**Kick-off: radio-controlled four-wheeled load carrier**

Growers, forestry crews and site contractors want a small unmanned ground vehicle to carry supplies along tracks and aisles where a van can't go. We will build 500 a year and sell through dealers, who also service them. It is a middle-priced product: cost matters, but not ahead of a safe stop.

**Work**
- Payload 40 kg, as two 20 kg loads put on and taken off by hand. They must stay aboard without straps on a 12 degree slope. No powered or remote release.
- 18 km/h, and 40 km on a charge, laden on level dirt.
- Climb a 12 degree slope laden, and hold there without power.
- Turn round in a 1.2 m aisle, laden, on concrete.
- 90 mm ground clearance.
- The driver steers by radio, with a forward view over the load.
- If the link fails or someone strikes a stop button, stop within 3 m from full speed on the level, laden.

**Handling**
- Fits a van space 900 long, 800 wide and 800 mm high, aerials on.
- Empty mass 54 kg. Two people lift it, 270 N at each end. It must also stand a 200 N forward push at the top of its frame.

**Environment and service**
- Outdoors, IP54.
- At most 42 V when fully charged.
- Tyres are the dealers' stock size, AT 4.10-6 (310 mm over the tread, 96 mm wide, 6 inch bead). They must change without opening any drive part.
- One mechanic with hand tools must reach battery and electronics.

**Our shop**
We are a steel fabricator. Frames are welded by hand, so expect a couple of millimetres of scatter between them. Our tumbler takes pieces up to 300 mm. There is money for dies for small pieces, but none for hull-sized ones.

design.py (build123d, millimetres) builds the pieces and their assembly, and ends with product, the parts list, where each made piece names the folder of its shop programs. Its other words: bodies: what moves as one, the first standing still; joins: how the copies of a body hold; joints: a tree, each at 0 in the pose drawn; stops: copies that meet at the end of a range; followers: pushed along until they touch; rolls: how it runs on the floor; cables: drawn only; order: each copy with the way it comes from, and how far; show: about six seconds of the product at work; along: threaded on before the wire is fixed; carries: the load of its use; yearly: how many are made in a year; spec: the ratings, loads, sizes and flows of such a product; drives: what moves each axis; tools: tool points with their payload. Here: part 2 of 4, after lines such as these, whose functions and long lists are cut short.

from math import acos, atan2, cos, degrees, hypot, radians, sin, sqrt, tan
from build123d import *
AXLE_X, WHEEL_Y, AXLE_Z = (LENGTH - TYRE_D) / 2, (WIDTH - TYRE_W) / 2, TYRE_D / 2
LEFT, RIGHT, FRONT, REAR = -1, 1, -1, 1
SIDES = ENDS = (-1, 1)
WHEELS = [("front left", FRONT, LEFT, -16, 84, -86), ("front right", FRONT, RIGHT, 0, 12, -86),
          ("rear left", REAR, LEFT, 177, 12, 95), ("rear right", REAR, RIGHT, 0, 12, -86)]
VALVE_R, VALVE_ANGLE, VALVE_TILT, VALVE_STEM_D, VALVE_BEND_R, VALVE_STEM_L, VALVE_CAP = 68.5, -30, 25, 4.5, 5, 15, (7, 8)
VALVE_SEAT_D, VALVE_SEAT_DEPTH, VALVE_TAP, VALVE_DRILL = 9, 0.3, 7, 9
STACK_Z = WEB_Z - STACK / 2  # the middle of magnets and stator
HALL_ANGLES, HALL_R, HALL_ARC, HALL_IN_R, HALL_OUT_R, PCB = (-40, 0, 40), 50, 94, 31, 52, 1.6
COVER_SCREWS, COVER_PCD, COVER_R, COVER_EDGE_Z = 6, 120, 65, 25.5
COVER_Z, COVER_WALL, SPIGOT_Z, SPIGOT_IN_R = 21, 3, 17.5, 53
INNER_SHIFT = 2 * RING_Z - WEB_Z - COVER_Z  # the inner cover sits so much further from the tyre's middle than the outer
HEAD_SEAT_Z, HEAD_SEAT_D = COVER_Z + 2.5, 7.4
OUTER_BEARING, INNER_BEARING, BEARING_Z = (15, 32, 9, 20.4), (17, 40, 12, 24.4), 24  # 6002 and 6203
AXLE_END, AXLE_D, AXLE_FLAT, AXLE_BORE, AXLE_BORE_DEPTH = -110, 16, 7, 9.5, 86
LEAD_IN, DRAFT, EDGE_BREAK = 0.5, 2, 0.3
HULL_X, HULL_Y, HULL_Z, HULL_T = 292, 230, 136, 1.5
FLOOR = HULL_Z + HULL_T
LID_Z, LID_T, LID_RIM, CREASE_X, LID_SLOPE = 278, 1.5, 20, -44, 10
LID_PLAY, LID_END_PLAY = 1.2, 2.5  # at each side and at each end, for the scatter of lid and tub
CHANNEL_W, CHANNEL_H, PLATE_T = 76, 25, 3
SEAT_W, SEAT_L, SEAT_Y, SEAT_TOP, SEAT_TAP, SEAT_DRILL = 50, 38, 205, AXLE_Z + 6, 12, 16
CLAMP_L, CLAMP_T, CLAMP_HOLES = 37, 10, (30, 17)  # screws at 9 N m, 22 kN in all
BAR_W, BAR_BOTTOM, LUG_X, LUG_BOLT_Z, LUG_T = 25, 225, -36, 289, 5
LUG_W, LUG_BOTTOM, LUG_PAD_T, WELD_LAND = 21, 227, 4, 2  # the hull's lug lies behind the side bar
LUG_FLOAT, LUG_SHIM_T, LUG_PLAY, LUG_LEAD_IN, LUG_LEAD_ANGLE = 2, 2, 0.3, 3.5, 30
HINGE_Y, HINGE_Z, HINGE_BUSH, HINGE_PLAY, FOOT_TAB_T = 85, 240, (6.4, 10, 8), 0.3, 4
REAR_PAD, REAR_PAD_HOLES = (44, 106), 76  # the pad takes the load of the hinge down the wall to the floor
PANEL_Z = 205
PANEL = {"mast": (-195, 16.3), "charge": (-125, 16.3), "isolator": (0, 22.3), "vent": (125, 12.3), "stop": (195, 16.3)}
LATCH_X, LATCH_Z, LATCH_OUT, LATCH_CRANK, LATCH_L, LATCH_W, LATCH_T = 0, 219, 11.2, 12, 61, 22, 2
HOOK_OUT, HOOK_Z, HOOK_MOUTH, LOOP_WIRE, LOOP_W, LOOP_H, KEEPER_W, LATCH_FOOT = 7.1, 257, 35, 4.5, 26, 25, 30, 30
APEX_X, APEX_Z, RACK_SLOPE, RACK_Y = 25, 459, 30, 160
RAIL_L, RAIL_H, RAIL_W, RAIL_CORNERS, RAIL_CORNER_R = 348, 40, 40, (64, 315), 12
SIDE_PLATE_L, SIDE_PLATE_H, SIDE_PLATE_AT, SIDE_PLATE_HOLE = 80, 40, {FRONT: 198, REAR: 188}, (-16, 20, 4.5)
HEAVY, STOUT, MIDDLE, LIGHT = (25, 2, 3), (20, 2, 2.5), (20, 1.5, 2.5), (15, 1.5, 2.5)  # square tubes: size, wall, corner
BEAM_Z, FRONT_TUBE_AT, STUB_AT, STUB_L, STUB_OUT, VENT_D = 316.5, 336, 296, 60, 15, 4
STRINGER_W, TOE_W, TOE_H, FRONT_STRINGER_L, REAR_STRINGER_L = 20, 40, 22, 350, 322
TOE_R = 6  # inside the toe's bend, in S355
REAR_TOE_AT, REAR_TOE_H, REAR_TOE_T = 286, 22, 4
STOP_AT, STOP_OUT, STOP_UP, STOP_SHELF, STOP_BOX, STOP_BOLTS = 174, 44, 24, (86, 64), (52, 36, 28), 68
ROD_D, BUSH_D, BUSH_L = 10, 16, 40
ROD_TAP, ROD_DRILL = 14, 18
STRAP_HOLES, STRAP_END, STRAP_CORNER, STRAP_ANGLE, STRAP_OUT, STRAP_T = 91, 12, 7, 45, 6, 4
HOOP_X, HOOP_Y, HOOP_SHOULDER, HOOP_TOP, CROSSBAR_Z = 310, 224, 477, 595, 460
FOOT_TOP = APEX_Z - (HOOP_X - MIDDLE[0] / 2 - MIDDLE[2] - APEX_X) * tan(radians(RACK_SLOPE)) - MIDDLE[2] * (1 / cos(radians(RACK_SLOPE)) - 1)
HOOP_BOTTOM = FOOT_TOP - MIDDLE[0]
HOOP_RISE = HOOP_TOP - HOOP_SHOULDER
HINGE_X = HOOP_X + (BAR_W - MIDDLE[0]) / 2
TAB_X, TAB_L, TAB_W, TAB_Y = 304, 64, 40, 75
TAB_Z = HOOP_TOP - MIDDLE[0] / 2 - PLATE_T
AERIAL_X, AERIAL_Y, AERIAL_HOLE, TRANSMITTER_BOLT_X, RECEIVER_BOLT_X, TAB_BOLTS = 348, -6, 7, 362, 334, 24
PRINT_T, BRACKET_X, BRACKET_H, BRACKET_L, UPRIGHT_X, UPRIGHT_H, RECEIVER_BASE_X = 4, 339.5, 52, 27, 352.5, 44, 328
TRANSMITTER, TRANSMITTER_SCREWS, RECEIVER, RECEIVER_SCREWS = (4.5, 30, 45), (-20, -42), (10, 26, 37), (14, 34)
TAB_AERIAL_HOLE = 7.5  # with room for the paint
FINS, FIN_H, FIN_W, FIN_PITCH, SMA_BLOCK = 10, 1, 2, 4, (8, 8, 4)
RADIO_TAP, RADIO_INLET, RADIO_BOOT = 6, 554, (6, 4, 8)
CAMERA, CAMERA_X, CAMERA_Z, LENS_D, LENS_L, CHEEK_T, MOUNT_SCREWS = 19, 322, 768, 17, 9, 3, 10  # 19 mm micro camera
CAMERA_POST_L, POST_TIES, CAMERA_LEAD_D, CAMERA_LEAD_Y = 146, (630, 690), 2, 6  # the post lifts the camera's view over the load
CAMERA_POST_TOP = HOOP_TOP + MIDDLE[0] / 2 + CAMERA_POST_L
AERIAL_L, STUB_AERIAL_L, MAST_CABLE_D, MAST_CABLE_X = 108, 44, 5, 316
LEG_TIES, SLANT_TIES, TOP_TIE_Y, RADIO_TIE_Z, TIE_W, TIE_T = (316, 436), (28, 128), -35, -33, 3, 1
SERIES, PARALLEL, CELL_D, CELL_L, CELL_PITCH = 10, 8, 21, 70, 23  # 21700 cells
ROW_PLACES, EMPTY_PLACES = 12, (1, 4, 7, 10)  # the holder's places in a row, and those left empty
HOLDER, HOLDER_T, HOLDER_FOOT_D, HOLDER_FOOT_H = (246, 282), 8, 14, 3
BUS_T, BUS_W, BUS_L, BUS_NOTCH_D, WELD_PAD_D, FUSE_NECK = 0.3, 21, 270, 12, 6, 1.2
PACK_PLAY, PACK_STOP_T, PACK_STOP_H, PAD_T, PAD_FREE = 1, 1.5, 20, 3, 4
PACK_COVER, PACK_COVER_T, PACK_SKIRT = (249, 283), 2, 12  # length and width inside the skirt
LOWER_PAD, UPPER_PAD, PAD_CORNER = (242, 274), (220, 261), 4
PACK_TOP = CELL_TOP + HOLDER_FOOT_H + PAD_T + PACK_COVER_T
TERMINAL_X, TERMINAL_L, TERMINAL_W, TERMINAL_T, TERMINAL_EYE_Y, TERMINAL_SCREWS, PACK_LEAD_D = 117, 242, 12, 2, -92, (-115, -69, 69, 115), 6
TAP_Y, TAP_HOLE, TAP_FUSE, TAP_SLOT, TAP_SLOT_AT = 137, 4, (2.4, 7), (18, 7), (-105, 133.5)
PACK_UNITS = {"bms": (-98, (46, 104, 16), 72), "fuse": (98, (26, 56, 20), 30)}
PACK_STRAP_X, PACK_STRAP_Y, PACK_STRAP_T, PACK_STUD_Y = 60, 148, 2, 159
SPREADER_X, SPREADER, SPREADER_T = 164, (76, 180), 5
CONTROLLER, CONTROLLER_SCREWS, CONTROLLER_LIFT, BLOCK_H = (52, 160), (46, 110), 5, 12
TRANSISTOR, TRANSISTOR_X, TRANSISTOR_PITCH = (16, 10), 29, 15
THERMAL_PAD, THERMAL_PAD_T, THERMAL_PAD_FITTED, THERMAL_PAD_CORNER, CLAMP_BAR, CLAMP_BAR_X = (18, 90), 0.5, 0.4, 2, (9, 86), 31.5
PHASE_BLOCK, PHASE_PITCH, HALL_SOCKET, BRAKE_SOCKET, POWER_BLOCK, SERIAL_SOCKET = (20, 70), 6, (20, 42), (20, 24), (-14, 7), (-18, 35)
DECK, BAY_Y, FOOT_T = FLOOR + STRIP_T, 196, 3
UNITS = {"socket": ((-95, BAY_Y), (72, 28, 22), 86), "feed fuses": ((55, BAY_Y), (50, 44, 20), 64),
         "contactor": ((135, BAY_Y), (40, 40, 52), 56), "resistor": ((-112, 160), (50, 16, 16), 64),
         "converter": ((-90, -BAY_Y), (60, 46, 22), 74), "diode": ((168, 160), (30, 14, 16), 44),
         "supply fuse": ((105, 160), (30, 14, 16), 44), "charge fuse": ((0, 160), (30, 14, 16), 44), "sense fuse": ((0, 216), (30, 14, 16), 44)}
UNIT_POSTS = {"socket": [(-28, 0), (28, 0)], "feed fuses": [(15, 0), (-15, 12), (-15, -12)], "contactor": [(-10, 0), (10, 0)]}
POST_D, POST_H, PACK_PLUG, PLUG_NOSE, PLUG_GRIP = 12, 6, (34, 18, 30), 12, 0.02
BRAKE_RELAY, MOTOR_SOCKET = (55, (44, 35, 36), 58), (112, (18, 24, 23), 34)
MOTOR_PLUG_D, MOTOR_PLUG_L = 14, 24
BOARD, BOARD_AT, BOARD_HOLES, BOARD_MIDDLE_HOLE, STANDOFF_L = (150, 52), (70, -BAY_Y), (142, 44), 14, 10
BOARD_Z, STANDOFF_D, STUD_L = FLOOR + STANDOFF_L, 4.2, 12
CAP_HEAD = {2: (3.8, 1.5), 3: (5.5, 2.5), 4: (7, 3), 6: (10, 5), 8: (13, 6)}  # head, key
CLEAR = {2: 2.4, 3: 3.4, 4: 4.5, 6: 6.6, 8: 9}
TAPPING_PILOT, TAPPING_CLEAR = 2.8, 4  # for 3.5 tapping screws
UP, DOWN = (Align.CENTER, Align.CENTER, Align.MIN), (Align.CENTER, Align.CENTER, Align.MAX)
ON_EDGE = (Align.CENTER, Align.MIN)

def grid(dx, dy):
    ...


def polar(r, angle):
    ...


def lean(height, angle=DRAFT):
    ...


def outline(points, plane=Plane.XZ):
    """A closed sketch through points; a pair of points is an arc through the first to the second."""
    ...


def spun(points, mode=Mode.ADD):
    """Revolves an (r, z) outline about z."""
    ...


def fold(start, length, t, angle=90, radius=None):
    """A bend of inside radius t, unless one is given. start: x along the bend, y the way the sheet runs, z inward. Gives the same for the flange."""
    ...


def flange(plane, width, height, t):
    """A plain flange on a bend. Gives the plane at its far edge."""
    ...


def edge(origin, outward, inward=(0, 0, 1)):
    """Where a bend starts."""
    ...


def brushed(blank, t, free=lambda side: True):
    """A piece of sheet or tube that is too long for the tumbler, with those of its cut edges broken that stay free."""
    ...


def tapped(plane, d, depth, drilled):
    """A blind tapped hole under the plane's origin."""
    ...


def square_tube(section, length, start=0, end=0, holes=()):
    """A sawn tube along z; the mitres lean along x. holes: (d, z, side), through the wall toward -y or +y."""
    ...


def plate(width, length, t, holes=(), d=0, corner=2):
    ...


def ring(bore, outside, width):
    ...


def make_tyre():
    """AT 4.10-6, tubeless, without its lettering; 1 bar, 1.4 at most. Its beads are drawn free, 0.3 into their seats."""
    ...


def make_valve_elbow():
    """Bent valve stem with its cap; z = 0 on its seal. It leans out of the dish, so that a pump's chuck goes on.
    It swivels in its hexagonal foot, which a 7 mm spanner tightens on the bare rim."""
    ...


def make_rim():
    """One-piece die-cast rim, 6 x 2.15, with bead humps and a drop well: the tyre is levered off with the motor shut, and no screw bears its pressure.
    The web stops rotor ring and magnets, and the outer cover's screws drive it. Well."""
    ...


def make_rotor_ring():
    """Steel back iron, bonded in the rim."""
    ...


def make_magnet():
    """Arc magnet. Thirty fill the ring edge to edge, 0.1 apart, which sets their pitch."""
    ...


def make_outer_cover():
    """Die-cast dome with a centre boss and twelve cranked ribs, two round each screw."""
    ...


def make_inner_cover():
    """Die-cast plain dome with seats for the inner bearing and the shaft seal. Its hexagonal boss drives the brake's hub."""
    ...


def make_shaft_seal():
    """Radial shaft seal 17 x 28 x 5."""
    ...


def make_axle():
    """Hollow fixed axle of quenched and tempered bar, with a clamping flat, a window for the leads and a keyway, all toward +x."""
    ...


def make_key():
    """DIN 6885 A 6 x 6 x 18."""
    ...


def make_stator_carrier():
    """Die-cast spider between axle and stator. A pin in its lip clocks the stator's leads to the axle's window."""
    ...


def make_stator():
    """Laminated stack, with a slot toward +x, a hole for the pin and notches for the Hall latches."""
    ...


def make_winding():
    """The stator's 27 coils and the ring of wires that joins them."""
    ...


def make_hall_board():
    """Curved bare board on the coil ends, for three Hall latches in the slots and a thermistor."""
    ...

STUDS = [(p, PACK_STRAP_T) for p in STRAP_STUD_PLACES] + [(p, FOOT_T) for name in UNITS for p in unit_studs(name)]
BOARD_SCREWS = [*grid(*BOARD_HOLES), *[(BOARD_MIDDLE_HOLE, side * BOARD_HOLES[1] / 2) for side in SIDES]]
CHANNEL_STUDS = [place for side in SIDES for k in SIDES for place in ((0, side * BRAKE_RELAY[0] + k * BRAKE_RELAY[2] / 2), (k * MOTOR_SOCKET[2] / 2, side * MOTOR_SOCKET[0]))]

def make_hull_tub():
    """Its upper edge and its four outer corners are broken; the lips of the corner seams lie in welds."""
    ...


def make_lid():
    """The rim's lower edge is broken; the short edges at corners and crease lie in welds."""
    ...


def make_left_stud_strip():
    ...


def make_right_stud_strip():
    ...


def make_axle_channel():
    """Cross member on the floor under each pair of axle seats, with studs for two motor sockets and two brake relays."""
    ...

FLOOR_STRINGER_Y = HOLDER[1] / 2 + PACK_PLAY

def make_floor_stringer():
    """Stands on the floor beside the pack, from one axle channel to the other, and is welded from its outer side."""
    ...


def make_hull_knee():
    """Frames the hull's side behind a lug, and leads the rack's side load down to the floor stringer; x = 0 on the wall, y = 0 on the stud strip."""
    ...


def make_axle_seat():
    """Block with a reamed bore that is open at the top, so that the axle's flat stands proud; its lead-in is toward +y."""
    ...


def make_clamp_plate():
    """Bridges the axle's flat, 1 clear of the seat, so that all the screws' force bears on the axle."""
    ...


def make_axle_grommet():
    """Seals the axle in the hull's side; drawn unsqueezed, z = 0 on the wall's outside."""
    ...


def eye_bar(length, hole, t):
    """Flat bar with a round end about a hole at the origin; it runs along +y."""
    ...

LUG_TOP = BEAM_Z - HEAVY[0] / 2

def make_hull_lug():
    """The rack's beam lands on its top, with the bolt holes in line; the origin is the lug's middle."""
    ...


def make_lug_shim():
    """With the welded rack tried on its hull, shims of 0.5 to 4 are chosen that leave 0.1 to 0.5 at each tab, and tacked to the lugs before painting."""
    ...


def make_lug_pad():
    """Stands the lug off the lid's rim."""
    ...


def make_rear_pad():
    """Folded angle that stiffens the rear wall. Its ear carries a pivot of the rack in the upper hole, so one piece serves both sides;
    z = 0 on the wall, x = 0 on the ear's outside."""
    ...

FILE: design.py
# Toggle latch: x along the hull, y out from the wall, z up.
def make_latch_base():
    """z = 0 at the lever's pivot."""
    t, half, foot = LATCH_T, LATCH_W / 2 - LATCH_T - 0.2, LATCH_FOOT / 2
    with BuildPart() as base:
        extrude(outline([(-half, 7), (half, 7), (half, -10), (foot, -16), (foot, -48), (-foot, -48), (-foot, -16), (-half, -10)]), t, (0, 1, 0))
        for side in SIDES:
            ear = outline([(t, 7), (LATCH_OUT, 5), ((LATCH_OUT + 5, 0), (LATCH_OUT, -5)), (t, -7)], Plane.YZ.offset(side * half))
            extrude(ear, t, (-side, 0, 0))
        extrude(outline([(t, -37), (LATCH_OUT, -37), ((LATCH_OUT + 5, -42), (LATCH_OUT, -47)), (t, -47)], Plane.YZ), t / 2, both=True)
        with BuildSketch(Plane.YZ):
            with Locations((LATCH_OUT, 0), (LATCH_OUT, -42)):
                Circle(2.05)
        extrude(amount=LATCH_W, both=True, mode=Mode.SUBTRACT)
    return base.part


def make_latch_lever():
    """U-shaped lever with its two rivets; the origin is the pivot."""
    t, half, back = LATCH_T, LATCH_W / 2, LATCH_T - LATCH_OUT
    with BuildPart() as lever:
        extrude(outline([(5.5, 0), ((0, 5.5), (-5.5, 0)), (-5.5, -20), (back, -28), (back, -44), (0, -LATCH_L), (8, -LATCH_L), (5.5, -44)], Plane.YZ), half, both=True)
        with BuildSketch(Plane.XZ):
            with Locations((0, t - LATCH_L)):
                RectangleRounded(LATCH_W - 2 * t, 2 * LATCH_L, 2.5, align=ON_EDGE)
        extrude(amount=LATCH_OUT, both=True, mode=Mode.SUBTRACT)
        for side in SIDES:
            with BuildSketch(Plane.YZ.offset(side * (half - 2 * t - 0.4))):
                Circle(2)
            extrude(amount=side * 2 * t)
            with BuildSketch(Plane.YZ.offset(side * half)):
                Circle(4.2)
            extrude(amount=side * t, taper=30)
        with BuildSketch(Plane.YZ):
            with Locations((0, -LATCH_CRANK)):
                Circle(2.05)
        extrude(amount=LATCH_W, both=True, mode=Mode.SUBTRACT)
    return lever.part


LOOP_L = hypot(HOOK_Z - LATCH_Z + LATCH_CRANK, LATCH_OUT - HOOK_OUT)
LOOP_TILT = degrees(atan2(LATCH_OUT - HOOK_OUT, HOOK_Z - LATCH_Z + LATCH_CRANK))


def make_latch_loop():
    """Eye bolt in its trunnion; the origin is the trunnion's middle."""
    with BuildPart() as loop:
        with BuildSketch(Plane.XZ):
            with Locations((0, LOOP_L)):
                Polygon((-LOOP_W * 0.85, 0), (0, -LOOP_H - 1), (LOOP_W * 0.85, 0), align=None)
            fillet(vertices().group_by(Axis.Y)[-1], 7.5)
            fillet(vertices().sort_by(Axis.Y)[0], 3)
            path = Plane.XZ * wires()[0]
        with BuildSketch(Plane(path @ 0, z_dir=path % 0)) as wire:
            Circle(LOOP_WIRE / 2)
        sweep(wire.sketch, path)
        with Locations((0, 0, LOOP_L - LOOP_H + 1)):
            Cylinder(LOOP_WIRE / 2 - 0.1, LOOP_L - LOOP_H + 20, align=DOWN)
        Cylinder(4, LATCH_W - 2 * LATCH_T - 0.4, rotation=(0, 90, 0))
        Cylinder(2, LATCH_W, rotation=(0, 90, 0))
    return loop.part


def make_latch_keeper():
    """Hook plate on the lid's rim; z = 0 at the middle of the hook, whose mouth leans outward."""
    t, rim, eye = LATCH_T, LID_PLAY + LID_T, LOOP_WIRE / 2 + 0.1
    back, top = HOOK_OUT - eye, LID_Z - HOOK_Z - 1
    lip = lambda r: (HOOK_OUT + polar(r, -HOOK_MOUTH)[0], polar(r, -HOOK_MOUTH)[1])
    with BuildPart() as keeper:
        extrude(outline([(rim, top), (rim, 0), ((HOOK_OUT, rim - HOOK_OUT), lip(HOOK_OUT - rim)), lip(eye),
                         ((HOOK_OUT, -eye), (back, 0)), (back, top)], Plane.YZ), KEEPER_W / 2, both=True)
        with BuildSketch(Plane.XZ):
            Polygon((-6, -6), (6, -6), (6, 2), (KEEPER_W / 2 + 3, top - 1), (-KEEPER_W / 2 - 3, top - 1), (-6, 2), align=None)
            fillet(vertices().group_by(Axis.Y)[-1], 4.5)
            with GridLocations(19, 0, 2, 1):
                with Locations((0, top - 6)):
                    Circle(t, mode=Mode.SUBTRACT)
        extrude(amount=2 * HOOK_OUT, both=True, mode=Mode.INTERSECT)
    return keeper.part


# ================================================================ rack and hoop
def make_left_rail(broken=True):
    """Folded angle: x down the slope from the apex, the web outside at y = 0, the flange toward +y. Its free edges are broken."""
    t, (upper, lower) = PLATE_T, RAIL_CORNERS
    with BuildPart() as shelf:
        with Locations((0, 2 * t, 0)):
            Box(RAIL_L, RAIL_W - 2 * t, t, align=Align.MIN)
        if broken:
            chamfer((edges() - edges().filter_by(Axis.Z)).filter_by_position(Axis.Y, 3 * t, 2 * RAIL_W), EDGE_BREAK)
    with BuildPart() as web:
        with BuildSketch(Plane.XZ):
            Polygon((0, 2 * t), (RAIL_L, 2 * t), (lower, RAIL_H), (upper, RAIL_H), align=None)
            fillet(vertices().group_by(Axis.Y)[-1], RAIL_CORNER_R)
        extrude(amount=t, dir=(0, 1, 0))
        if broken:
            chamfer((edges() - edges().filter_by(Axis.Y)).filter_by_position(Axis.Z, 3 * t, 2 * RAIL_H), EDGE_BREAK)
    with BuildPart() as rail:
        add(shelf.part)
        fold(edge((RAIL_L / 2, 2 * t, 0), (0, -1, 0)), RAIL_L, t)
        add(web.part)
    return rail.part


def make_right_rail(broken=True):
    with BuildPart() as rail:
        add(mirror(make_left_rail(broken), Plane.XZ, mode=Mode.PRIVATE))
    return rail.part


def make_side_plate(drilled=False):
    """Lipped plate that stands on a rail's edge; its web lies along +y."""
    t = PLATE_T
    with BuildPart() as side_plate:
        lip = fold(flange(Plane.XY, SIDE_PLATE_L, SIDE_PLATE_H - 2 * t, t), SIDE_PLATE_L, t)
        flange(lip, SIDE_PLATE_L, RAIL_W - 2 * t, t)
        if drilled:
            with Locations(SIDE_PLATE_HOLE[:2]):
                Hole(SIDE_PLATE_HOLE[2] / 2)
    return side_plate.part


def make_drilled_side_plate():
    return make_side_plate(drilled=True)


def folded_front_stringer():
    """Middle strip of the front slope, with a fixed upturned toe."""
    t, neck, heel = PLATE_T, FRONT_STRINGER_L - 22, FRONT_STRINGER_L - TOE_R - PLATE_T
    with BuildPart() as stringer:
        half = [(0, STRINGER_W / 2), (neck - 10, STRINGER_W / 2), (neck, TOE_W / 2), (heel, TOE_W / 2)]
        extrude(outline([*[(x, -y) for x, y in half], *reversed(half)], Plane.XY), t, (0, 0, 1))
        flange(fold(edge((heel, 0, 0), (1, 0, 0)), TOE_W, t, radius=TOE_R), TOE_W, TOE_H - TOE_R - t, t)
    return stringer.part


def make_front_stringer():
    return brushed(folded_front_stringer(), PLATE_T)


def rear_stringer_blank():
    return plate(REAR_STRINGER_L, STRINGER_W, PLATE_T, corner=1)


def make_rear_stringer():
    """Middle strip of the rear slope."""
    return brushed(rear_stringer_blank(), PLATE_T)


def make_rear_toe():
    """Fixed stop on the rear stringer, which keeps a load from sliding off."""
    return plate(STRINGER_W, REAR_TOE_H, REAR_TOE_T, corner=1)


def make_stop_shelf():
    """Carries the stop button, outside the right rear rail and above the tyre."""
    return plate(*STOP_SHELF, PLATE_T, [(end * STOP_BOLTS / 2, STOP_OUT - STOP_SHELF[1] / 2) for end in ENDS], CLEAR[4])


BEAM_Y = HULL_Y + LUG_PAD_T + LUG_T + LUG_SHIM_T + LUG_PLAY
POST_L = APEX_Z - lean(APEX_X - LUG_X, RACK_SLOPE) - BEAM_Z - HEAVY[0] / 2
# Sawn tubes: section, length, mitres, holes. Closed hollows are vented
TUBES = {
    "beam": (HEAVY, 2 * BEAM_Y, 0, 0, [(VENT_D, BEAM_Y + side * (RACK_Y - HEAVY[0] / 2), wall) for side in SIDES for wall in SIDES]),
    "post": (HEAVY, POST_L, 0, RACK_SLOPE, []),
    "foot_tube": (STOUT, 2 * HOOP_Y + MIDDLE[0], 0, 0, []),
    "ridge_tube": (MIDDLE, 2 * RACK_Y, 0, 0, []),
    "front_tube": (LIGHT, 2 * RACK_Y, 0, 0, []),
    "stub_tube": (LIGHT, STUB_L, 0, 0, []),
    "hoop_leg": (STOUT, HOOP_SHOULDER - HOOP_BOTTOM, 0, 22.5, []),
    "hoop_slant": (MIDDLE, HOOP_RISE * sqrt(2), -22.5, 22.5, []),
    "hoop_top": (MIDDLE, 2 * (HOOP_Y - HOOP_RISE), -22.5, 22.5, []),
    "camera_post": (MIDDLE, CAMERA_POST_L, 0, 0, [(VENT_D, 6, -1), *[(TAPPING_PILOT, CAMERA_POST_L - k * MOUNT_SCREWS, 1) for k in (1, 2)]]),
    "hoop_crossbar": (MIDDLE, 2 * HOOP_Y - MIDDLE[0], 0, 0, [(VENT_D, HOOP_Y - MIDDLE[0] / 2, -1)]),
}


def open_tube(name):
    """A long tube whose ends stay open to the hand."""
    (_, wall, _), *_ = TUBES[name]
    return brushed(square_tube(*TUBES[name]), wall)


def make_beam():
    return square_tube(*TUBES["beam"])


def make_post():
    return square_tube(*TUBES["post"])


def make_foot_tube():
    return open_tube("foot_tube")


def make_ridge_tube():
    return open_tube("ridge_tube")


def make_front_tube():
    return open_tube("front_tube")


def make_stub_tube():
    return square_tube(*TUBES["stub_tube"])


def make_hoop_leg():
    return square_tube(*TUBES["hoop_leg"])


def make_hoop_slant():
    return square_tube(*TUBES["hoop_slant"])


def make_hoop_top():
    return square_tube(*TUBES["hoop_top"])


def make_hoop_crossbar():
    return square_tube(*TUBES["hoop_crossbar"])


def make_camera_post():
    """Stands on the hoop's top, with a drain hole at its foot."""
    return square_tube(*TUBES["camera_post"])


def beam_tab_blank():
    """The origin is the middle of the bolt's slot; y is up."""
    top = BEAM_Z + HEAVY[0] / 2
    with BuildPart() as bar:
        with BuildSketch():
            with Locations((0, BAR_BOTTOM - LUG_BOLT_Z)):
                Rectangle(BAR_W, top - BAR_BOTTOM, align=ON_EDGE)
            SlotCenterToCenter(2 * LUG_FLOAT, CLEAR[8], mode=Mode.SUBTRACT)
        extrude(amount=LUG_T)
    return bar.part


def make_beam_tab():
    """The side bar: one square-ended flat from the beam's top down over the hull's side.
    Its foot is bevelled on the inner face, z = 0, so that it rides over the lug wherever the hinge has floated."""
    tip = BAR_BOTTOM - LUG_BOLT_Z
    with BuildPart() as tab:
        add(beam_tab_blank())
        split(bisect_by=Plane((0, tip, LUG_LEAD_IN), z_dir=(0, lean(1, LUG_LEAD_ANGLE), 1)), keep=Keep.TOP)
    return tab.part


def make_foot_tab():
    """Stands edge-on behind the foot tube, and turns on the hinge's bush with 2 of float to each side."""
    return eye_bar(FOOT_TOP - MIDDLE[2] - HINGE_Z, HINGE_BUSH[1] + HINGE_PLAY, FOOT_TAB_T)


def make_rod_bush():
    return ring(ROD_D + 0.2, BUSH_D, BUSH_L)


REAR_ROD_L = 2 * RACK_Y + STRAP_OUT


def make_front_rod():
    with BuildPart() as rod:
        Cylinder(ROD_D / 2, 2 * RACK_Y, align=UP)
    return rod.part


def make_rear_rod():
    """Tapped M6 at one end, for the strap."""
    with BuildPart() as rod:
        Cylinder(ROD_D / 2, REAR_ROD_L, align=UP)
        tapped(Plane.XY.offset(REAR_ROD_L), 6, ROD_TAP, ROD_DRILL)
    return rod.part


def make_strap():
    """It props the rack when that is swung up for service."""
    with BuildPart() as strap:
        with BuildSketch():
            with Locations((STRAP_HOLES / 2, 0)):
                RectangleRounded(STRAP_HOLES + 2 * STRAP_END, BAR_W, STRAP_CORNER)
            with Locations((0, 0), (STRAP_HOLES, 0)):
                Circle(CLEAR[6] / 2, mode=Mode.SUBTRACT)
        extrude(amount=STRAP_T)
    return strap.part


# ================================================================ camera and radios
# These pieces keep the vehicle's x; y and z start at the middle of a tab's face.
def bolts_and_aerial(bolt_x, aerial_hole=AERIAL_HOLE):
    with Locations(*[(bolt_x, side * TAB_BOLTS / 2) for side in SIDES]):
        Hole(CLEAR[3] / 2)
    with Locations((AERIAL_X, AERIAL_Y)):
        Hole(aerial_hole / 2)


def mast_tab(bolt_x):
    with BuildPart() as tab:
        with BuildSketch():
            with Locations((TAB_X + TAB_L / 2, 0)):
                RectangleRounded(TAB_L, TAB_W, 2)
        extrude(amount=PLATE_T)
        bolts_and_aerial(bolt_x, TAB_AERIAL_HOLE)
    return tab.part


def make_transmitter_tab():
    return mast_tab(TRANSMITTER_BOLT_X)


def make_receiver_tab():
    return mast_tab(RECEIVER_BOLT_X)


def wall_holes(heights):
    with BuildSketch(Plane.YZ) as holes:
        with Locations(*[(AERIAL_Y, z) for z in heights]):
            Circle(CLEAR[3] / 2)
    extrude(holes.sketch, TAB_X + TAB_L, mode=Mode.SUBTRACT)


def make_transmitter_bracket():
    """Printed angle that hangs under its tab."""
    x, t = BRACKET_X, PRINT_T
    with BuildPart() as bracket:
        extrude(outline([(x, 0), (x, -BRACKET_H), (x + t, -BRACKET_H), (x + t, -t - 1), (x + t + 1, -t), (x + BRACKET_L, -t), (x + BRACKET_L, 0)]), TAB_W / 2 + 2, both=True)
        bolts_and_aerial(TRANSMITTER_BOLT_X)
        wall_holes(TRANSMITTER_SCREWS)
    return bracket.part


def make_receiver_bracket():
    """Printed foot with an upright and two gussets."""
    x, t = UPRIGHT_X, PRINT_T
    with BuildPart() as bracket:
        extrude(outline([(RECEIVER_BASE_X, 0), (TAB_X + TAB_L, 0), (TAB_X + TAB_L, t), (x + t, t), (x + t, UPRIGHT_H), (x, UPRIGHT_H), (x, t), (RECEIVER_BASE_X, t)]), TAB_W / 2, both=True)
        for side in SIDES:
            gusset = outline([(x - 10, t), (x, t), (x, UPRIGHT_H), (x - 6, UPRIGHT_H)], Plane.XZ.offset(side * TAB_W / 2))
            extrude(gusset, CHEEK_T, (0, side, 0))
        bolts_and_aerial(RECEIVER_BOLT_X)
        wall_holes(RECEIVER_SCREWS)
    return bracket.part


def radio_screw_holes(x, heights):
    with BuildSketch(Plane.YZ.offset(x)) as holes:
        with Locations(*[(AERIAL_Y, z) for z in heights]):
            Circle(3 / 2)
    extrude(holes.sketch, RADIO_TAP, mode=Mode.SUBTRACT)


def make_transmitter():
    """Thin video transmitter: a board potted into a low-finned plate, with its SMA socket and a boot for the mast's lead."""
    (t, w, h), x, top = TRANSMITTER, BRACKET_X + PRINT_T, -PRINT_T - 2
    with BuildPart() as transmitter:
        with Locations((x + t / 2, AERIAL_Y, top)):
            Box(t, w, h, align=DOWN)
        with Locations(*[(x + t + FIN_H / 2, AERIAL_Y, top - SMA_BLOCK[2] - FIN_PITCH * k) for k in range(1, FINS + 1)]):
            Box(FIN_H, w, FIN_W)
        with Locations((x + SMA_BLOCK[0] / 2, AERIAL_Y, top)):
            Box(*SMA_BLOCK, align=DOWN)
        with Locations((AERIAL_X, AERIAL_Y, top)):
            Cylinder(6.35 / 2, 16, align=UP)
        with Locations((x + RADIO_BOOT[0] / 2, AERIAL_Y + (w - RADIO_BOOT[1]) / 2, RADIO_INLET - TAB_Z)):
            Box(*RADIO_BOOT)
        radio_screw_holes(x, TRANSMITTER_SCREWS)
    return transmitter.part


def make_rod_aerial():
    """Rod antenna with a knuckle; its SMA nut is at z = 0."""
    with BuildPart() as aerial:
        spun([(0, 7.5), (6.35 / 2, 7.5), (6.35 / 2, 0), (4.6, 0), (4.6, 19), (3.4, 19.5), (3.4, 24), (4.5, 25), (4.4, 40), (4.2, 40.5),
              (3.7, AERIAL_L - 12), (3.3, AERIAL_L - 11.5), (3.7, AERIAL_L - 11), (3.6, AERIAL_L - 3.6), ((2.5, AERIAL_L - 1), (0, AERIAL_L))])
    return aerial.part


def make_receiver():
    """Control receiver with its wire antenna."""
    (t, w, h), x = RECEIVER, UPRIGHT_X + PRINT_T
    with BuildPart() as receiver:
        with Locations((x + t / 2, AERIAL_Y, PRINT_T + 1)):
            Box(t, w, h, align=UP)
        chamfer(edges().filter_by(Axis.Z), 1)
        with Locations((x + t, AERIAL_Y, h - 2)):
            Box(5, 8, 5)
        with Locations(Pos(x + 1.5, AERIAL_Y - 8, h) * Rot(0, 8, 0)):
            Cylinder(0.7, 24, align=UP)
        radio_screw_holes(x, RECEIVER_SCREWS)
    return receiver.part


def make_stub_aerial():
    """The receiver's sleeved stub antenna; z = 0 under its collar."""
    sleeve, end = AERIAL_HOLE / 2 - 0.05, -PRINT_T - PLATE_T - STUB_AERIAL_L
    with BuildPart() as stub:
        spun([(0, 2), (4.2, 2), (4.2, 0), (sleeve, 0), (sleeve, -16), (2.6, -17), (2.5, end + 9), (1.7, end + 7), (1.7, end), (0, end)])
    return stub.part


def make_camera_mount():
    """Printed fork on the back of the camera's post, whose open top it roofs; the origin is the camera's pivot."""
    back, top, half = HOOP_X + MIDDLE[0] / 2 - CAMERA_X, CAMERA_POST_TOP - CAMERA_Z, CAMERA / 2
    roof, foot, front = top + 0.5, top - 2 * MOUNT_SCREWS - 6, back - MIDDLE[0] - 0.5
    with BuildPart() as mount:
        extrude(outline([(back, foot), (back, roof), (front, roof), (front, roof + CHEEK_T), (-8, roof + CHEEK_T), (-8, 6), (6, 6), (6, roof),
                         (back + CHEEK_T, roof - 4), (back + CHEEK_T, foot)]), half + CHEEK_T, both=True)
        with Locations((0, 0, -half - 4)):
            Box(2 * CAMERA, CAMERA, 2 * CAMERA, align=UP, mode=Mode.SUBTRACT)
        Cylinder(CLEAR[2] / 2, 2 * CAMERA, rotation=(90, 0, 0), mode=Mode.SUBTRACT)
        with Locations(*[(0, 0, top - k * MOUNT_SCREWS) for k in (1, 2)]):
            Cylinder(4 / 2, CAMERA, rotation=(0, 90, 0), mode=Mode.SUBTRACT)
    return mount.part


def make_camera():
    """Micro camera, looking toward -x."""
    with BuildPart() as camera:
        Box(CAMERA, CAMERA, CAMERA)
        chamfer(edges().filter_by(Axis.X), 1.5)
        barrel = [(-CAMERA / 2, 0), (-CAMERA / 2, 6.5), (-CAMERA / 2 - 3, 6.5), (-CAMERA / 2 - 3, LENS_D / 2), (-CAMERA / 2 - LENS_L, LENS_D / 2),
                  (-CAMERA / 2 - LENS_L, 6), (-CAMERA / 2 - LENS_L + 1.5, 5), (-CAMERA / 2 - LENS_L + 0.8, 0)]
        revolve(outline(barrel), Axis.X)
        with Locations(*[(0, side * CAMERA / 2, 0) for side in SIDES]):
            Cylinder(2 / 2, 9, rotation=(90, 0, 0), mode=Mode.SUBTRACT)
    return camera.part


def tie_round(corners, radius, head):
    """A cable tie drawn tight round an outline; its head stands toward -x from that point."""
    with BuildPart() as tie:
        with BuildSketch():
            with BuildSketch(mode=Mode.PRIVATE) as held:
                Polygon(*corners, align=None)
                fillet(vertices(), radius)
            offset(held.sketch, TIE_T)
            add(held.sketch, mode=Mode.SUBTRACT)
        extrude(amount=TIE_W / 2, both=True)
        with Locations((head[0] - TIE_T / 2, head[1], 0)):
            Box(3.5, 4.5, TIE_W + 1.5, align=(Align.MAX, Align.CENTER, Align.CENTER))
    return tie.part


def make_cable_tie():
    """Round a hoop tube and the cable on its -x face."""
    half = MIDDLE[0] / 2
    over_cable, cable_y = -half - MAST_CABLE_D - 0.4, MAST_CABLE_X - HOOP_X
    return tie_round([(half, -half), (half, half), (over_cable, half), (over_cable, cable_y - 2), (-half, -half)], MIDDLE[2], (over_cable, cable_y))


def make_top_tie():
    """Round the hoop's top tube."""
    half = MIDDLE[0] / 2
    return tie_round([(half, -half), (half, half), (-half, half), (-half, -half)], MIDDLE[2], (-half, 0))


def make_post_tie():
    """Round the camera's post and the lead on its back."""
    half, over_lead = MIDDLE[0] / 2, -MIDDLE[0] / 2 - CAMERA_LEAD_D - 0.4
    return tie_round([(half, -half), (half, half), (over_lead, half), (over_lead, CAMERA_LEAD_Y - 2), (-half, -half)], MIDDLE[2], (over_lead, CAMERA_LEAD_Y))


def make_radio_tie():
    """Round the transmitter and its bracket."""
    back, front, half = BRACKET_X - 0.1, BRACKET_X + PRINT_T + RADIO_BOOT[0] + 0.1, TAB_W / 2 + 2.1
    return tie_round([(back, -half), (front, -half), (front, AERIAL_Y + TRANSMITTER[1] / 2 + 0.1), (BRACKET_X + PRINT_T + 0.1, half), (back, half)], 0.2, (back, 0))


def row_x(row):
    return (row - (SERIES - 1) / 2) * CELL_PITCH


CELL_PLACES = [(row_x(row), (k - (ROW_PLACES - 1) / 2) * CELL_PITCH) for row in range(SERIES) for k in range(ROW_PLACES)]
# The empty places are spread, so that every foot of the holders still bears on cells
CELLS = [place for k, place in enumerate(CELL_PLACES) if k % ROW_PLACES not in EMPTY_PLACES]
# Each bus plate joins two rows: first row, on top
BUSES = [(row, row % 2 == 1) for row in range(SERIES - 1)]


BETWEEN_CELLS = [(k - ROW_PLACES / 2) * CELL_PITCH for k in range(1, ROW_PLACES)]
TERMINAL_SCREW_PLACES = [(end * TERMINAL_X, y) for end in ENDS for y in TERMINAL_SCREWS]
# A fuse at each balance tap, from the plus end down. On the upper plates it lies toward -x; on the lower ones it stands in a hole of the holder.
LYING_TAPS = [(row_x(SERIES - 1) + 4.5, BUS_L / 2 - TAP_FUSE[0] / 2), *[(row_x(row + 0.5), TAP_Y) for row, on_top in reversed(BUSES) if on_top]]
STANDING_TAPS = [(row_x(row + 0.5), TAP_Y) for row, on_top in reversed(BUSES) if not on_top]


def make_cell():
    """Plus end up, with the vent's groove between its cap and its insulating ring; the origin is its middle."""
    with BuildPart() as cell:
        r, end, vent = CELL_D / 2, CELL_L / 2, BUS_NOTCH_D / 2
        spun([(0, -end), (r, -end), (r, end), (vent, end), (vent, end - 1), (vent - 1.5, end - 1), (vent - 1.5, end), (0, end)])
    return cell.part


def make_cell_holder():
    """Its feet overlap the cells' rims: they bear the cells and the straps' load, and stand the bus plates off pad and cover.
    Its rim has pilot holes for the terminal bars' screws, and holes for the balance wires."""
    with BuildPart() as holder:
        with BuildSketch():
            RectangleRounded(*HOLDER, 4)
            for places, d in ((CELL_PLACES, CELL_D), (TERMINAL_SCREW_PLACES, TAPPING_PILOT), ([(x, side * y) for x, y in STANDING_TAPS for side in SIDES], TAP_HOLE)):
                with Locations(*places):
                    Circle(d / 2, mode=Mode.SUBTRACT)
        extrude(amount=HOLDER_T)
        with BuildSketch():
            with Locations(*[(row_x(row + 0.5), y) for row, _ in BUSES for y in BETWEEN_CELLS]):
                Circle(HOLDER_FOOT_D / 2)
        extrude(amount=-HOLDER_FOOT_H)
    return holder.part


def fused_tongues(x, toward):
    """For the row of cells at x: a notch that leaves each vent open, and in it a weld pad on a neck that melts if its cell shorts."""
    places = [(x, y) for _, y in CELLS[:PARALLEL]]
    with BuildSketch(mode=Mode.PRIVATE) as notches:
        with Locations(*places):
            Circle(BUS_NOTCH_D / 2)
            Circle(WELD_PAD_D / 2, mode=Mode.SUBTRACT)
        with Locations(*[(x + toward * BUS_NOTCH_D / 2, y) for _, y in places]):
            Rectangle(BUS_NOTCH_D, FUSE_NECK, mode=Mode.SUBTRACT)
    with BuildSketch(mode=Mode.PRIVATE) as pads:
        with Locations(*places):
            Circle(WELD_PAD_D / 2)
    return pads.sketch, notches.sketch


def make_bus_plate():
    """Joins two groups of eight cells; the holder's feet locate it. The tab at +y takes a balance wire's fuse."""
    rows = [fused_tongues(end * CELL_PITCH / 2, -end) for end in ENDS]
    with BuildPart() as bus:
        with BuildSketch():
            RectangleRounded(BUS_W, BUS_L, 1)
            for pads, notches in rows:
                add(pads)
                add(notches, mode=Mode.SUBTRACT)
            with Locations(*[(0, y) for y in BETWEEN_CELLS]):
                Circle(HOLDER_FOOT_D / 2 + 0.3, mode=Mode.SUBTRACT)
            with Locations((0, BUS_L / 2)):
                RectangleRounded(WELD_PAD_D, 2 * (TAP_Y + TAP_HOLE / 2) - BUS_L, 1)
        extrude(amount=BUS_T)
    return bus.part


def make_end_bus_plate():
    """Gathers an end group; x = 0 over its cells."""
    (pads, notches), first, last = fused_tongues(0, 1), (CELL_PITCH - BUS_W) / 2, HOLDER[0] / 2 - row_x(SERIES - 1)
    with BuildPart() as bus:
        with BuildSketch():
            with Locations(((first + last) / 2, 0)):
                RectangleRounded(last - first, BUS_L, 1)
            add(pads)
            add(notches, mode=Mode.SUBTRACT)
            with Locations(*[(TERMINAL_X - row_x(SERIES - 1), y) for y in TERMINAL_SCREWS]):
                Circle(TAPPING_CLEAR / 2, mode=Mode.SUBTRACT)
        extrude(amount=BUS_T)
    return bus.part

def make_terminal_bar():
    """Copper bar, soldered to an end plate, that gathers an end group's current. Four screws hold both to the holder, so that the cells' necks bear nothing;
    the lead is soldered into the hole between two of them, on the bench."""
    with BuildPart() as bar:
        add(plate(TERMINAL_W, TERMINAL_L, TERMINAL_T, [(0, y) for y in TERMINAL_SCREWS], TAPPING_CLEAR))
        with Locations((0, TERMINAL_EYE_Y)):
            Hole(5 / 2)
    return bar.part


def make_tap_fuse():
    """Axial fuse in its sleeve, with its leads cut short."""
    with BuildPart() as fuse:
        Cylinder(TAP_FUSE[0] / 2, TAP_FUSE[1], align=UP)
    return fuse.part


def make_pack_stop():
    """Stands across the floor between the stringers, at each end of the pack."""
    return plate(2 * FLOOR_STRINGER_Y, PACK_STOP_H, PACK_STOP_T, corner=1)


def make_lower_pad():
    """Solid rubber, on which the lower holder's feet stand."""
    return plate(*LOWER_PAD, PAD_T, corner=PAD_CORNER)


def make_upper_pad():
    """Foam between the upper holder's feet and the cover; the straps squeeze it by a quarter."""
    return plate(*UPPER_PAD, PAD_FREE, corner=PAD_CORNER)


def make_pack_cover():
    """Insulating cover; z = 0 on top. Its skirt shuts in the terminal bars, the tap fuses and the balance wires, and two close holes steady the main leads."""
    t, (length, width) = PACK_COVER_T, (size - 2 * PACK_COVER_T for size in PACK_COVER)
    with BuildPart() as cover:
        Box(length, width, t, align=DOWN)
        with BuildSketch():
            with Locations(*[(end * TERMINAL_X, TERMINAL_EYE_Y) for end in ENDS]):
                Circle(PACK_LEAD_D / 2 + 0.5)
            with Locations(TAP_SLOT_AT):
                RectangleRounded(*TAP_SLOT, 1)
        extrude(amount=-t, mode=Mode.SUBTRACT)
        for way in SIDES:
            for start, outward, wide in (((way * length / 2, 0, 0), (way, 0, 0), width), ((0, way * width / 2, 0), (0, way, 0), length)):
                flange(fold(edge(start, outward, (0, 0, -1)), wide, t), wide, PACK_SKIRT - 2 * t, t)
    return cover.part


def make_pack_strap():
    """Hat-shaped strap over the pack; z = 0 on the stud strips."""
    t = PACK_STRAP_T
    top = PACK_TOP + t - DECK
    with BuildPart() as strap:
        with Locations((0, 0, top)):
            Box(BAR_W, 2 * (PACK_STRAP_Y - 2 * t), t, align=DOWN)
        for side in SIDES:
            leg = fold(edge((0, side * (PACK_STRAP_Y - 2 * t), top), (0, side, 0), (0, 0, -1)), BAR_W, t)
            heel = flange(leg, BAR_W, top - 4 * t, t)
            foot = fold(edge(heel.origin + heel.z_dir * t, heel.y_dir, -heel.z_dir), BAR_W, t)
            flange(foot, BAR_W, PACK_STUD_Y + 8 - PACK_STRAP_Y - t, t)
        with Locations(*[(0, side * PACK_STUD_Y) for side in SIDES]):
            Hole(CLEAR[4] / 2)
    return strap.part


CLAMP_BAR_SCREWS = [k * 2 * TRANSISTOR_PITCH for k in (-1, 0, 1)]
SPREADER_HOLES = [*grid(*CONTROLLER_SCREWS), *[(side * CLAMP_BAR_X, y) for side in SIDES for y in CLAMP_BAR_SCREWS]]
THERMAL_PAD_HOLES = [(CLAMP_BAR_X - TRANSISTOR_X, y) for y in CLAMP_BAR_SCREWS]


def make_heat_spreader():
    """Bonded to the bare floor with heat-conducting epoxy, and tapped M3 for the controller and its clamp bars."""
    return plate(*SPREADER, SPREADER_T, SPREADER_HOLES, 3, 4)


def make_thermal_pad():
    """Heat-conducting silicone, which insulates a row of transistors from the spreader; drawn unsqueezed."""
    return plate(*THERMAL_PAD, THERMAL_PAD_T, THERMAL_PAD_HOLES, CLEAR[3], THERMAL_PAD_CORNER)


def make_transistor_clamp():
    """Bears on the plastic bodies of six transistors, with a screw between each pair."""
    return plate(*CLAMP_BAR, PLATE_T, [(0, y) for y in CLAMP_BAR_SCREWS], CLEAR[3])


def make_controller():
    """Dual motor controller; its twelve transistors stand out at the edges and lie on the thermal pads; +x is toward the axle."""
    top = CONTROLLER_LIFT + PCB
    with BuildPart() as controller:
        with Locations((0, 0, CONTROLLER_LIFT)):
            Box(*CONTROLLER, PCB, align=UP)
            with GridLocations(2 * TRANSISTOR_X, TRANSISTOR_PITCH, 2, 6):
                Box(*TRANSISTOR, CONTROLLER_LIFT - THERMAL_PAD_FITTED, align=DOWN)
        with Locations(*grid(*CONTROLLER_SCREWS)):
            Cylinder(3, CONTROLLER_LIFT, align=UP)
            Hole(CLEAR[3] / 2)
        for side in SIDES:
            for (x, y), size in ((PHASE_BLOCK, (10, 3 * PHASE_PITCH)), (HALL_SOCKET, (6, 14)), (BRAKE_SOCKET, (6, 8)), (POWER_BLOCK, (12, 12))):
                with Locations((x, side * y, top)):
                    Box(*size, BLOCK_H, align=UP)
            with Locations((2, side * 24, top), (2, side * 62, top)):
                Cylinder(6.5, 21, align=UP)
        with Locations((*SERIAL_SOCKET, top)):
            Box(6, 10, BLOCK_H, align=UP)
        with Locations((12, 0, top)):
            Box(10, 10, 1.5, align=UP)
    return controller.part


def make_control_board():
    return plate(*BOARD, PCB, BOARD_SCREWS, 3.2, 3)


def footed(size, apart, round_body=False, fins=0, posts=()):
    """A bought unit on two feet. Posts take the drive current; their rubber boots aren't drawn"""
    length, width, height = size
    with BuildPart() as unit:
        add(plate(apart + 12, min(width, 22), FOOT_T, [(end * apart / 2, 0) for end in ENDS], CLEAR[4], 4))
        if round_body:
            Cylinder(width / 2, height, align=UP)
        else:
            Box(length, width, height, align=UP)
        if fins:
            with Locations((0, 0, height)):
                with GridLocations(0, width / (fins + 1), 1, fins):
                    Box(length, width / fins / 3, 6, mode=Mode.SUBTRACT)
        if posts:
            with Locations(*[(x, y, height) for x, y in posts]):
                Cylinder(POST_D / 2, POST_H, align=UP)
    return unit.part


def floor_unit(name, **looks):
    return footed(*UNITS[name][1:], posts=UNIT_POSTS.get(name, ()), **looks)


def pack_unit(name, fins=0):
    """A bought unit on the pack's cover, with a post toward each side."""
    _, (width, length, height), apart = PACK_UNITS[name]
    with BuildPart() as unit:
        Box(width, length, height, align=UP)
        with Locations((0, 0, height)):
            if fins:
                with GridLocations(width / (fins + 1), 0, fins, 1):
                    Box(width / fins / 3, length / 2, 6, mode=Mode.SUBTRACT)
            with GridLocations(0, apart, 1, 2):
                Cylinder(POST_D / 2, POST_H, align=UP)
    return unit.part


def make_bms():
    return pack_unit("bms", fins=7)


def make_fuse():
    return pack_unit("fuse")


def make_feed_fuses():
    return floor_unit("feed fuses")


def make_branch_fuse():
    return floor_unit("charge fuse")


def make_charge_diode():
    return floor_unit("diode", fins=2)


def make_contactor():
    return floor_unit("contactor", round_body=True)


def make_precharge_resistor():
    return floor_unit("resistor", fins=2)


def make_converter():
    return floor_unit("converter", fins=7)


def make_brake_relay():
    return footed(*BRAKE_RELAY[1:])


def pack_plug_nose(grip=0):
    """One cut corner keys it."""
    x, y = PACK_PLUG[0] / 2 - 2 + grip, PACK_PLUG[1] / 2 - 2 + grip
    return [(-x, -y), (x, -y), (x, y - 4), (x - 4, y), (-x, y)]


def make_pack_socket():
    with BuildPart() as socket:
        add(floor_unit("socket"))
        extrude(outline(pack_plug_nose(), Plane.XY.offset(UNITS["socket"][1][2])), PLUG_NOSE, (0, 0, -1), mode=Mode.SUBTRACT)
    return socket.part


def make_pack_plug():
    """z = 0 on its socket."""
    with BuildPart() as plug:
        Box(*PACK_PLUG, align=UP)
        extrude(outline(pack_plug_nose(PLUG_GRIP), Plane.XY), PLUG_NOSE, (0, 0, -1))
    return plug.part


CHANNEL_Z, SOCKET_MOUTH = FLOOR + PLATE_T, MOTOR_SOCKET[0] + MOTOR_SOCKET[1][1] / 2


def motor_plug_nose(plane, grip=0):
    """Round, with a flat that keys it."""
    r = MOTOR_PLUG_D / 2 - 1.5 + grip
    return outline([polar(r, 50), ((0, -r), polar(r, 130))], plane)


def make_motor_socket():
    """Its mouth is toward +y, in line with the axle."""
    _, size, apart = MOTOR_SOCKET
    with BuildPart() as socket:
        add(footed(size, apart))
        extrude(motor_plug_nose(Plane((0, size[1] / 2, AXLE_Z - CHANNEL_Z), (-1, 0, 0), (0, 1, 0))), PLUG_NOSE, (0, -1, 0), mode=Mode.SUBTRACT)
    return socket.part


def make_motor_plug():
    """Slim enough to pass the grommet and the axle seat ahead of the axle; y = 0 on its socket."""
    face = Plane((0, 0, 0), (-1, 0, 0), (0, 1, 0))
    with BuildPart() as plug:
        with Locations(face):
            Cone(MOTOR_PLUG_D / 2, MOTOR_PLUG_D / 2 - 1, MOTOR_PLUG_L, align=UP)
        extrude(motor_plug_nose(face, PLUG_GRIP), PLUG_NOSE, (0, -1, 0))
    return plug.part


STOP_LEAD = (-12, 9)  # where its lead leaves the end at +x: across, up


def make_stop_button():
    """Latching mushroom button in its sealed box."""
    length, _, height = STOP_BOX
    with BuildPart() as button:
        add(footed(STOP_BOX, STOP_BOLTS))
        spun([(0, height), (14.5, height), *[(r, height + z) for r, z in ((14.5, 7), (9, 8), (9, 14), (16, 15), (16, 20))], ((9, height + 23.5), (0, height + 24.5))])
        with Locations(Plane((length / 2, *STOP_LEAD), z_dir=(1, 0, 0))):
            Cylinder(4, 6, align=UP)
    return button.part


# Panel parts: z = 0 on the wall's outside. Each is sold with its flat seal, which is drawn as part of its collar
def make_isolator():
    """Battery isolator; its bush goes through the wall from inside."""
    with BuildPart() as isolator:
        spun([(0, -34), (18, -34), (18, -HULL_T), (11, -HULL_T), (11, 9), (0, 9)])
        with Locations((0, 0, 9)):
            Box(19, 6, 13, align=UP)
        with Locations(*[(0, side * 10, -34) for side in SIDES]):
            Cylinder(5, POST_H, align=DOWN)
    return isolator.part


def panel_socket(front):
    with BuildPart() as socket:
        spun([(0, -18), (6, -18), (6, -12), (8, -12), (8, 0), (10.5, 0), (10.5, 3), *front])
    return socket.part


def make_charge_socket():
    """With its cap on."""
    return panel_socket([(9.5, 3), (9.5, 13), (8, 14.5), (0, 14.5)])


def make_mast_socket():
    """M12 x 1 socket; the mast's is A-coded, and the stop button's B-coded."""
    return panel_socket([(7.5, 3), (7.5, 12), (6, 12), (6, 3), (0, 3)])


def make_mast_plug():
    """Angled M12 plug; its lead leaves along +x."""
    with BuildPart() as plug:
        spun([(0, 4), (6, 4), (6, 12), (7.5, 12), (7.5, 19), (6, 19), (6, 30), (0, 30)])
        with BuildSketch(Plane.YZ):
            with Locations((0, MAST_CABLE_X - HULL_X)):
                Circle(4.5)
        extrude(amount=22, taper=2)
    return plug.part


def make_vent():
    """M12 membrane vent."""
    with BuildPart() as vent:
        spun([(3, -10), (6, -10), (6, 0), (8.5, 0), (8.5, 5), (7, 7), (0, 7), (0, 4), (3, 4)])
    return vent.part


# ================================================================ standard parts
def cap_screw(d, length):
    head, key = CAP_HEAD[d]
    with BuildPart() as screw:
        spun([(0, -length), (d * 0.4, -length), (d / 2, d * 0.1 - length), (d / 2, 0), (head / 2, 0), (head / 2, d * 0.9), (head / 2 - d * 0.1, d), (0, d)])
        with BuildSketch(Plane.XY.offset(d)):
            RegularPolygon(key / 2, 6, major_radius=False)
        extrude(amount=-0.55 * d, mode=Mode.SUBTRACT)
    return screw.part


def hex_nut(d, flats, height, collar=0):
    with BuildPart() as nut:
        with BuildSketch():
            RegularPolygon(flats / 2, 6, major_radius=False)
        extrude(amount=height)
        if collar:
            with Locations((0, 0, height)):
                Cone(flats * 0.47, flats * 0.4, collar, align=UP)
        Hole(d / 2)
    return nut.part


def make_tapping_screw():
    """3.5 x 9.5 pan head."""
    with BuildPart() as screw:
        spun([(0, -9.5), (0.35, -9.5), (1.75, -6.7), (1.75, 0), (3.3, 0), (3.3, 1.7), (2.25, 2.9), (0, 2.9)])
    return screw.part


def make_stud():
    """Self-clinching stud, flush with its strip's underside."""
    with BuildPart() as stud:
        Cylinder(4 / 2, STUD_L, align=UP)
    return stud.part


# ================================================================ places
def at(origin, z, x=None):
    return Plane(origin, x_dir=x, z_dir=z).location


def hub(end, side, turn=0):
    """A wheel's frame: z outward, x up."""
    return at((end * AXLE_X, side * WHEEL_Y, AXLE_Z), (0, side, 0), (0, 0, 1)) * Rot(0, 0, turn)


def slope(end):
    """A rack slope's frame: x down from the apex, z out of its top."""
    across, up = polar(1, RACK_SLOPE)
    return at((APEX_X, 0, APEX_Z), (end * up, 0, across), (end * across, 0, -up))


def across(along, y, height):
    """On a slope: a tube or rod that starts at y and runs toward +y."""
    return at((along, y, height), (0, 1, 0), (1, 0, 0))


def on_rail(end, side):
    """Where a side plate stands on a rail's edge."""
    hand = end * side
    return slope(end) * at((SIDE_PLATE_AT[end], hand * RACK_Y, RAIL_H), (0, -hand, 0), (hand, 0, 0))


def on_side(side, x, out, z):
    """On the hull's side: y outward, z up."""
    return at((x, side * (HULL_Y + out), z), (0, 0, 1), (side, 0, 0))


def on_panel(name, out=0, way=1):
    return at((HULL_X + out, PANEL[name][0], PANEL_Z), (way, 0, 0), (0, 0, 1))


def on_hinge(side, out, way=1):
    """On the rack's hinge, out from the ear: z along it, y up."""
    return at((HINGE_X, side * (HINGE_Y + out), HINGE_Z), (0, way * side, 0), (-way * side, 0, 0))


def on_lug(side, out, way=1):
    """On a lug bolt's axis, out from the hull's side: z along it, y up."""
    return at((LUG_X, side * (HULL_Y + out), LUG_BOLT_Z), (0, way * side, 0), (-way * side, 0, 0))


def in_channel(end, side, y):
    """On an axle channel's floor: y outward."""
    return Pos(end * AXLE_X, side * y, CHANNEL_Z) * Rot(0, 0, 90 - 90 * side)


def hoop_leg(side):
    return at((HOOP_X, side * HOOP_Y, HOOP_BOTTOM), (0, 0, 1), (0, side, 0))


def hoop_slant(side):
    return at((HOOP_X, side * HOOP_Y, HOOP_SHOULDER), (0, -side, 1), (0, side, 1))


def drive_unit(end):
    """A heat spreader's frame: +x toward its axle."""
    return Pos(end * SPREADER_X, 0, FLOOR) * Rot(0, 0, 90 - 90 * end)


FLIP = Rot(180, 0, 0)
FIXED = [hub(end, side) for _, end, side, *_ in WHEELS]
TURNING = [hub(end, side, turn) for _, end, side, turn, *_ in WHEELS]
SEATS = [Pos(end * AXLE_X, side * SEAT_Y) * Rot(0, 0, 90 - 90 * side) for _, end, side, *_ in WHEELS]
INBOARD, STACK_AT = Pos(0, 0, -INNER_SHIFT) * FLIP, Pos(0, 0, STACK_Z)
FACES, HANDS = (Location(), INBOARD), (Location(), Rot(0, 0, 180))
COVER_SCREW_PLACES = [face * Rot(0, 0, k * 360 / COVER_SCREWS) * Pos(COVER_PCD / 2, 0, HEAD_SEAT_Z) for face in FACES for k in range(COVER_SCREWS)]
RACK_CORNERS = [(FRONT, RIGHT), (FRONT, LEFT), (REAR, LEFT), (REAR, RIGHT)]
ROD_AT, ROD_UP = RAIL_L + BUSH_D / 2, PLATE_T / 2
ROD_END = -RACK_Y - STRAP_OUT
RIDGE_AT = MIDDLE[0] / 2 - MIDDLE[2] * (1 - lean(1, RACK_SLOPE))
TRANSMITTER_TAB, RECEIVER_TAB = Pos(0, -TAB_Y, TAB_Z), Pos(0, TAB_Y, TAB_Z + PLATE_T)
CAMERA_AT = Pos(CAMERA_X, 0, CAMERA_Z)
SHUT_LOOP = Pos(0, 0, -LATCH_CRANK) * Rot(LOOP_TILT, 0, 0)
STRAP_AT = slope(REAR) * across(ROD_AT, ROD_END, ROD_UP) * Rot(0, 0, STRAP_ANGLE - RACK_SLOPE) * FLIP
STOP_PLACE = slope(REAR) * Pos(STOP_AT, RACK_Y + STOP_OUT, STOP_UP)
LUG_OUT = BEAM_Y + LUG_T - HULL_Y
ON_WALL = Pos(0, 0, HULL_Y - WHEEL_Y)
VALVE_SEAT = Rot(0, 0, VALVE_ANGLE) * Pos(VALVE_R, 0, COVER_Z - VALVE_SEAT_DEPTH)

if __name__ == "__main__":
    tyre, elbow, rim = make_tyre(), make_valve_elbow(), make_rim()
    rotor_ring, magnet, outer_cover, inner_cover, seal = make_rotor_ring(), make_magnet(), make_outer_cover(), make_inner_cover(), make_shaft_seal()
    axle, key, carrier, stator, winding, hall_board = make_axle(), make_key(), make_stator_carrier(), make_stator(), make_winding(), make_hall_board()
    (small_cone, small_cup), (large_cone, large_cup) = [(ring(d, land, w), ring(land + 0.5, outside, w)) for d, outside, w, land in (OUTER_BEARING, INNER_BEARING)]
    seat, clamp, grommet, cell, holder, bus = make_axle_seat(), make_clamp_plate(), make_axle_grommet(), make_cell(), make_cell_holder(), make_bus_plate()
    left_rail, right_rail, side_plate, bush, tie = make_left_rail(), make_right_rail(), make_side_plate(), make_rod_bush(), make_cable_tie()
    m3x8, m3x10, m3x12, m4x12, m6x10, m8x20 = (cap_screw(*size) for size in ((3, 8), (3, 10), (3, 12), (4, 12), (6, 10), (8, 20)))
    tapping_screw, tap_fuse = make_tapping_screw(), make_tap_fuse()
    stud, stud_nut, bracket_nut = make_stud(), hex_nut(4, 7, 3.2, 1.8), hex_nut(3, 5.5, 2.4, 1.6)
    assembly = Compound(children=[
        Pos(0, 0, HULL_Z) * make_hull_tub(),  # Hull tub-1
        *[Pos(end * AXLE_X, 0, FLOOR) * make_axle_channel() for end in ENDS],  # Axle channel
        *[place * Pos(0, 0, FLOOR + PLATE_T) * seat for place in SEATS],  # Axle seat
        *[place * Pos(0, 0, AXLE_Z + AXLE_FLAT) * clamp for place in SEATS],  # Clamp plate
        *[place * Pos(x, y, AXLE_Z + AXLE_FLAT + CLAMP_T) * m8x20 for place in SEATS for x, y in grid(*CLAMP_HOLES)],  # Clamp screw
        *[place * ON_WALL * grommet for place in FIXED],  # Axle grommet
        *[at((0, side * FLOOR_STRINGER_Y, FLOOR), (0, side, 0), (-side, 0, 0)) * make_floor_stringer() for side in SIDES],  # Floor stringer
        *[at((LUG_X, side * (HULL_Y - HULL_T), DECK), (-side, 0, 0), (0, -side, 0)) * make_hull_knee() for side in SIDES],  # Hull knee
        *[at((LUG_X, side * HULL_Y, LUG_BOTTOM + WELD_LAND + BAR_W / 2), (0, side, 0), (1, 0, 0)) * make_lug_pad() for side in SIDES],  # Lug pad
        *[at((LUG_X, side * (HULL_Y + LUG_PAD_T), (LUG_TOP + LUG_BOTTOM) / 2), (0, side, 0), (side, 0, 0)) * make_hull_lug() for side in SIDES],  # Hull lug
        *[on_lug(side, LUG_PAD_T + LUG_T) * make_lug_shim() for side in SIDES],  # Lug shim
        *[at((HULL_X, side * HINGE_Y, HINGE_Z - REAR_PAD_HOLES / 2), (1, 0, 0), (0, side, 0)) * make_rear_pad() for side in SIDES],  # Rear pad
        Pos(0, 0, FLOOR) * make_left_stud_strip(),  # Left stud strip-1
        Pos(0, 0, FLOOR) * make_right_stud_strip(),  # Right stud strip-1
        *[Pos(*place, FLOOR) * stud for place, _ in STUDS],  # Floor stud
        *[Pos(*place, DECK + t) * stud_nut for place, t in STUDS],  # Stud nut
        *[Pos(end * AXLE_X + x, y, FLOOR) * stud for end in ENDS for x, y in CHANNEL_STUDS],  # Channel stud
        *[Pos(end * AXLE_X + x, y, CHANNEL_Z + FOOT_T) * stud_nut for end in ENDS for x, y in CHANNEL_STUDS],  # Channel nut
        Pos(0, 0, LID_Z) * make_lid(),  # Lid-1
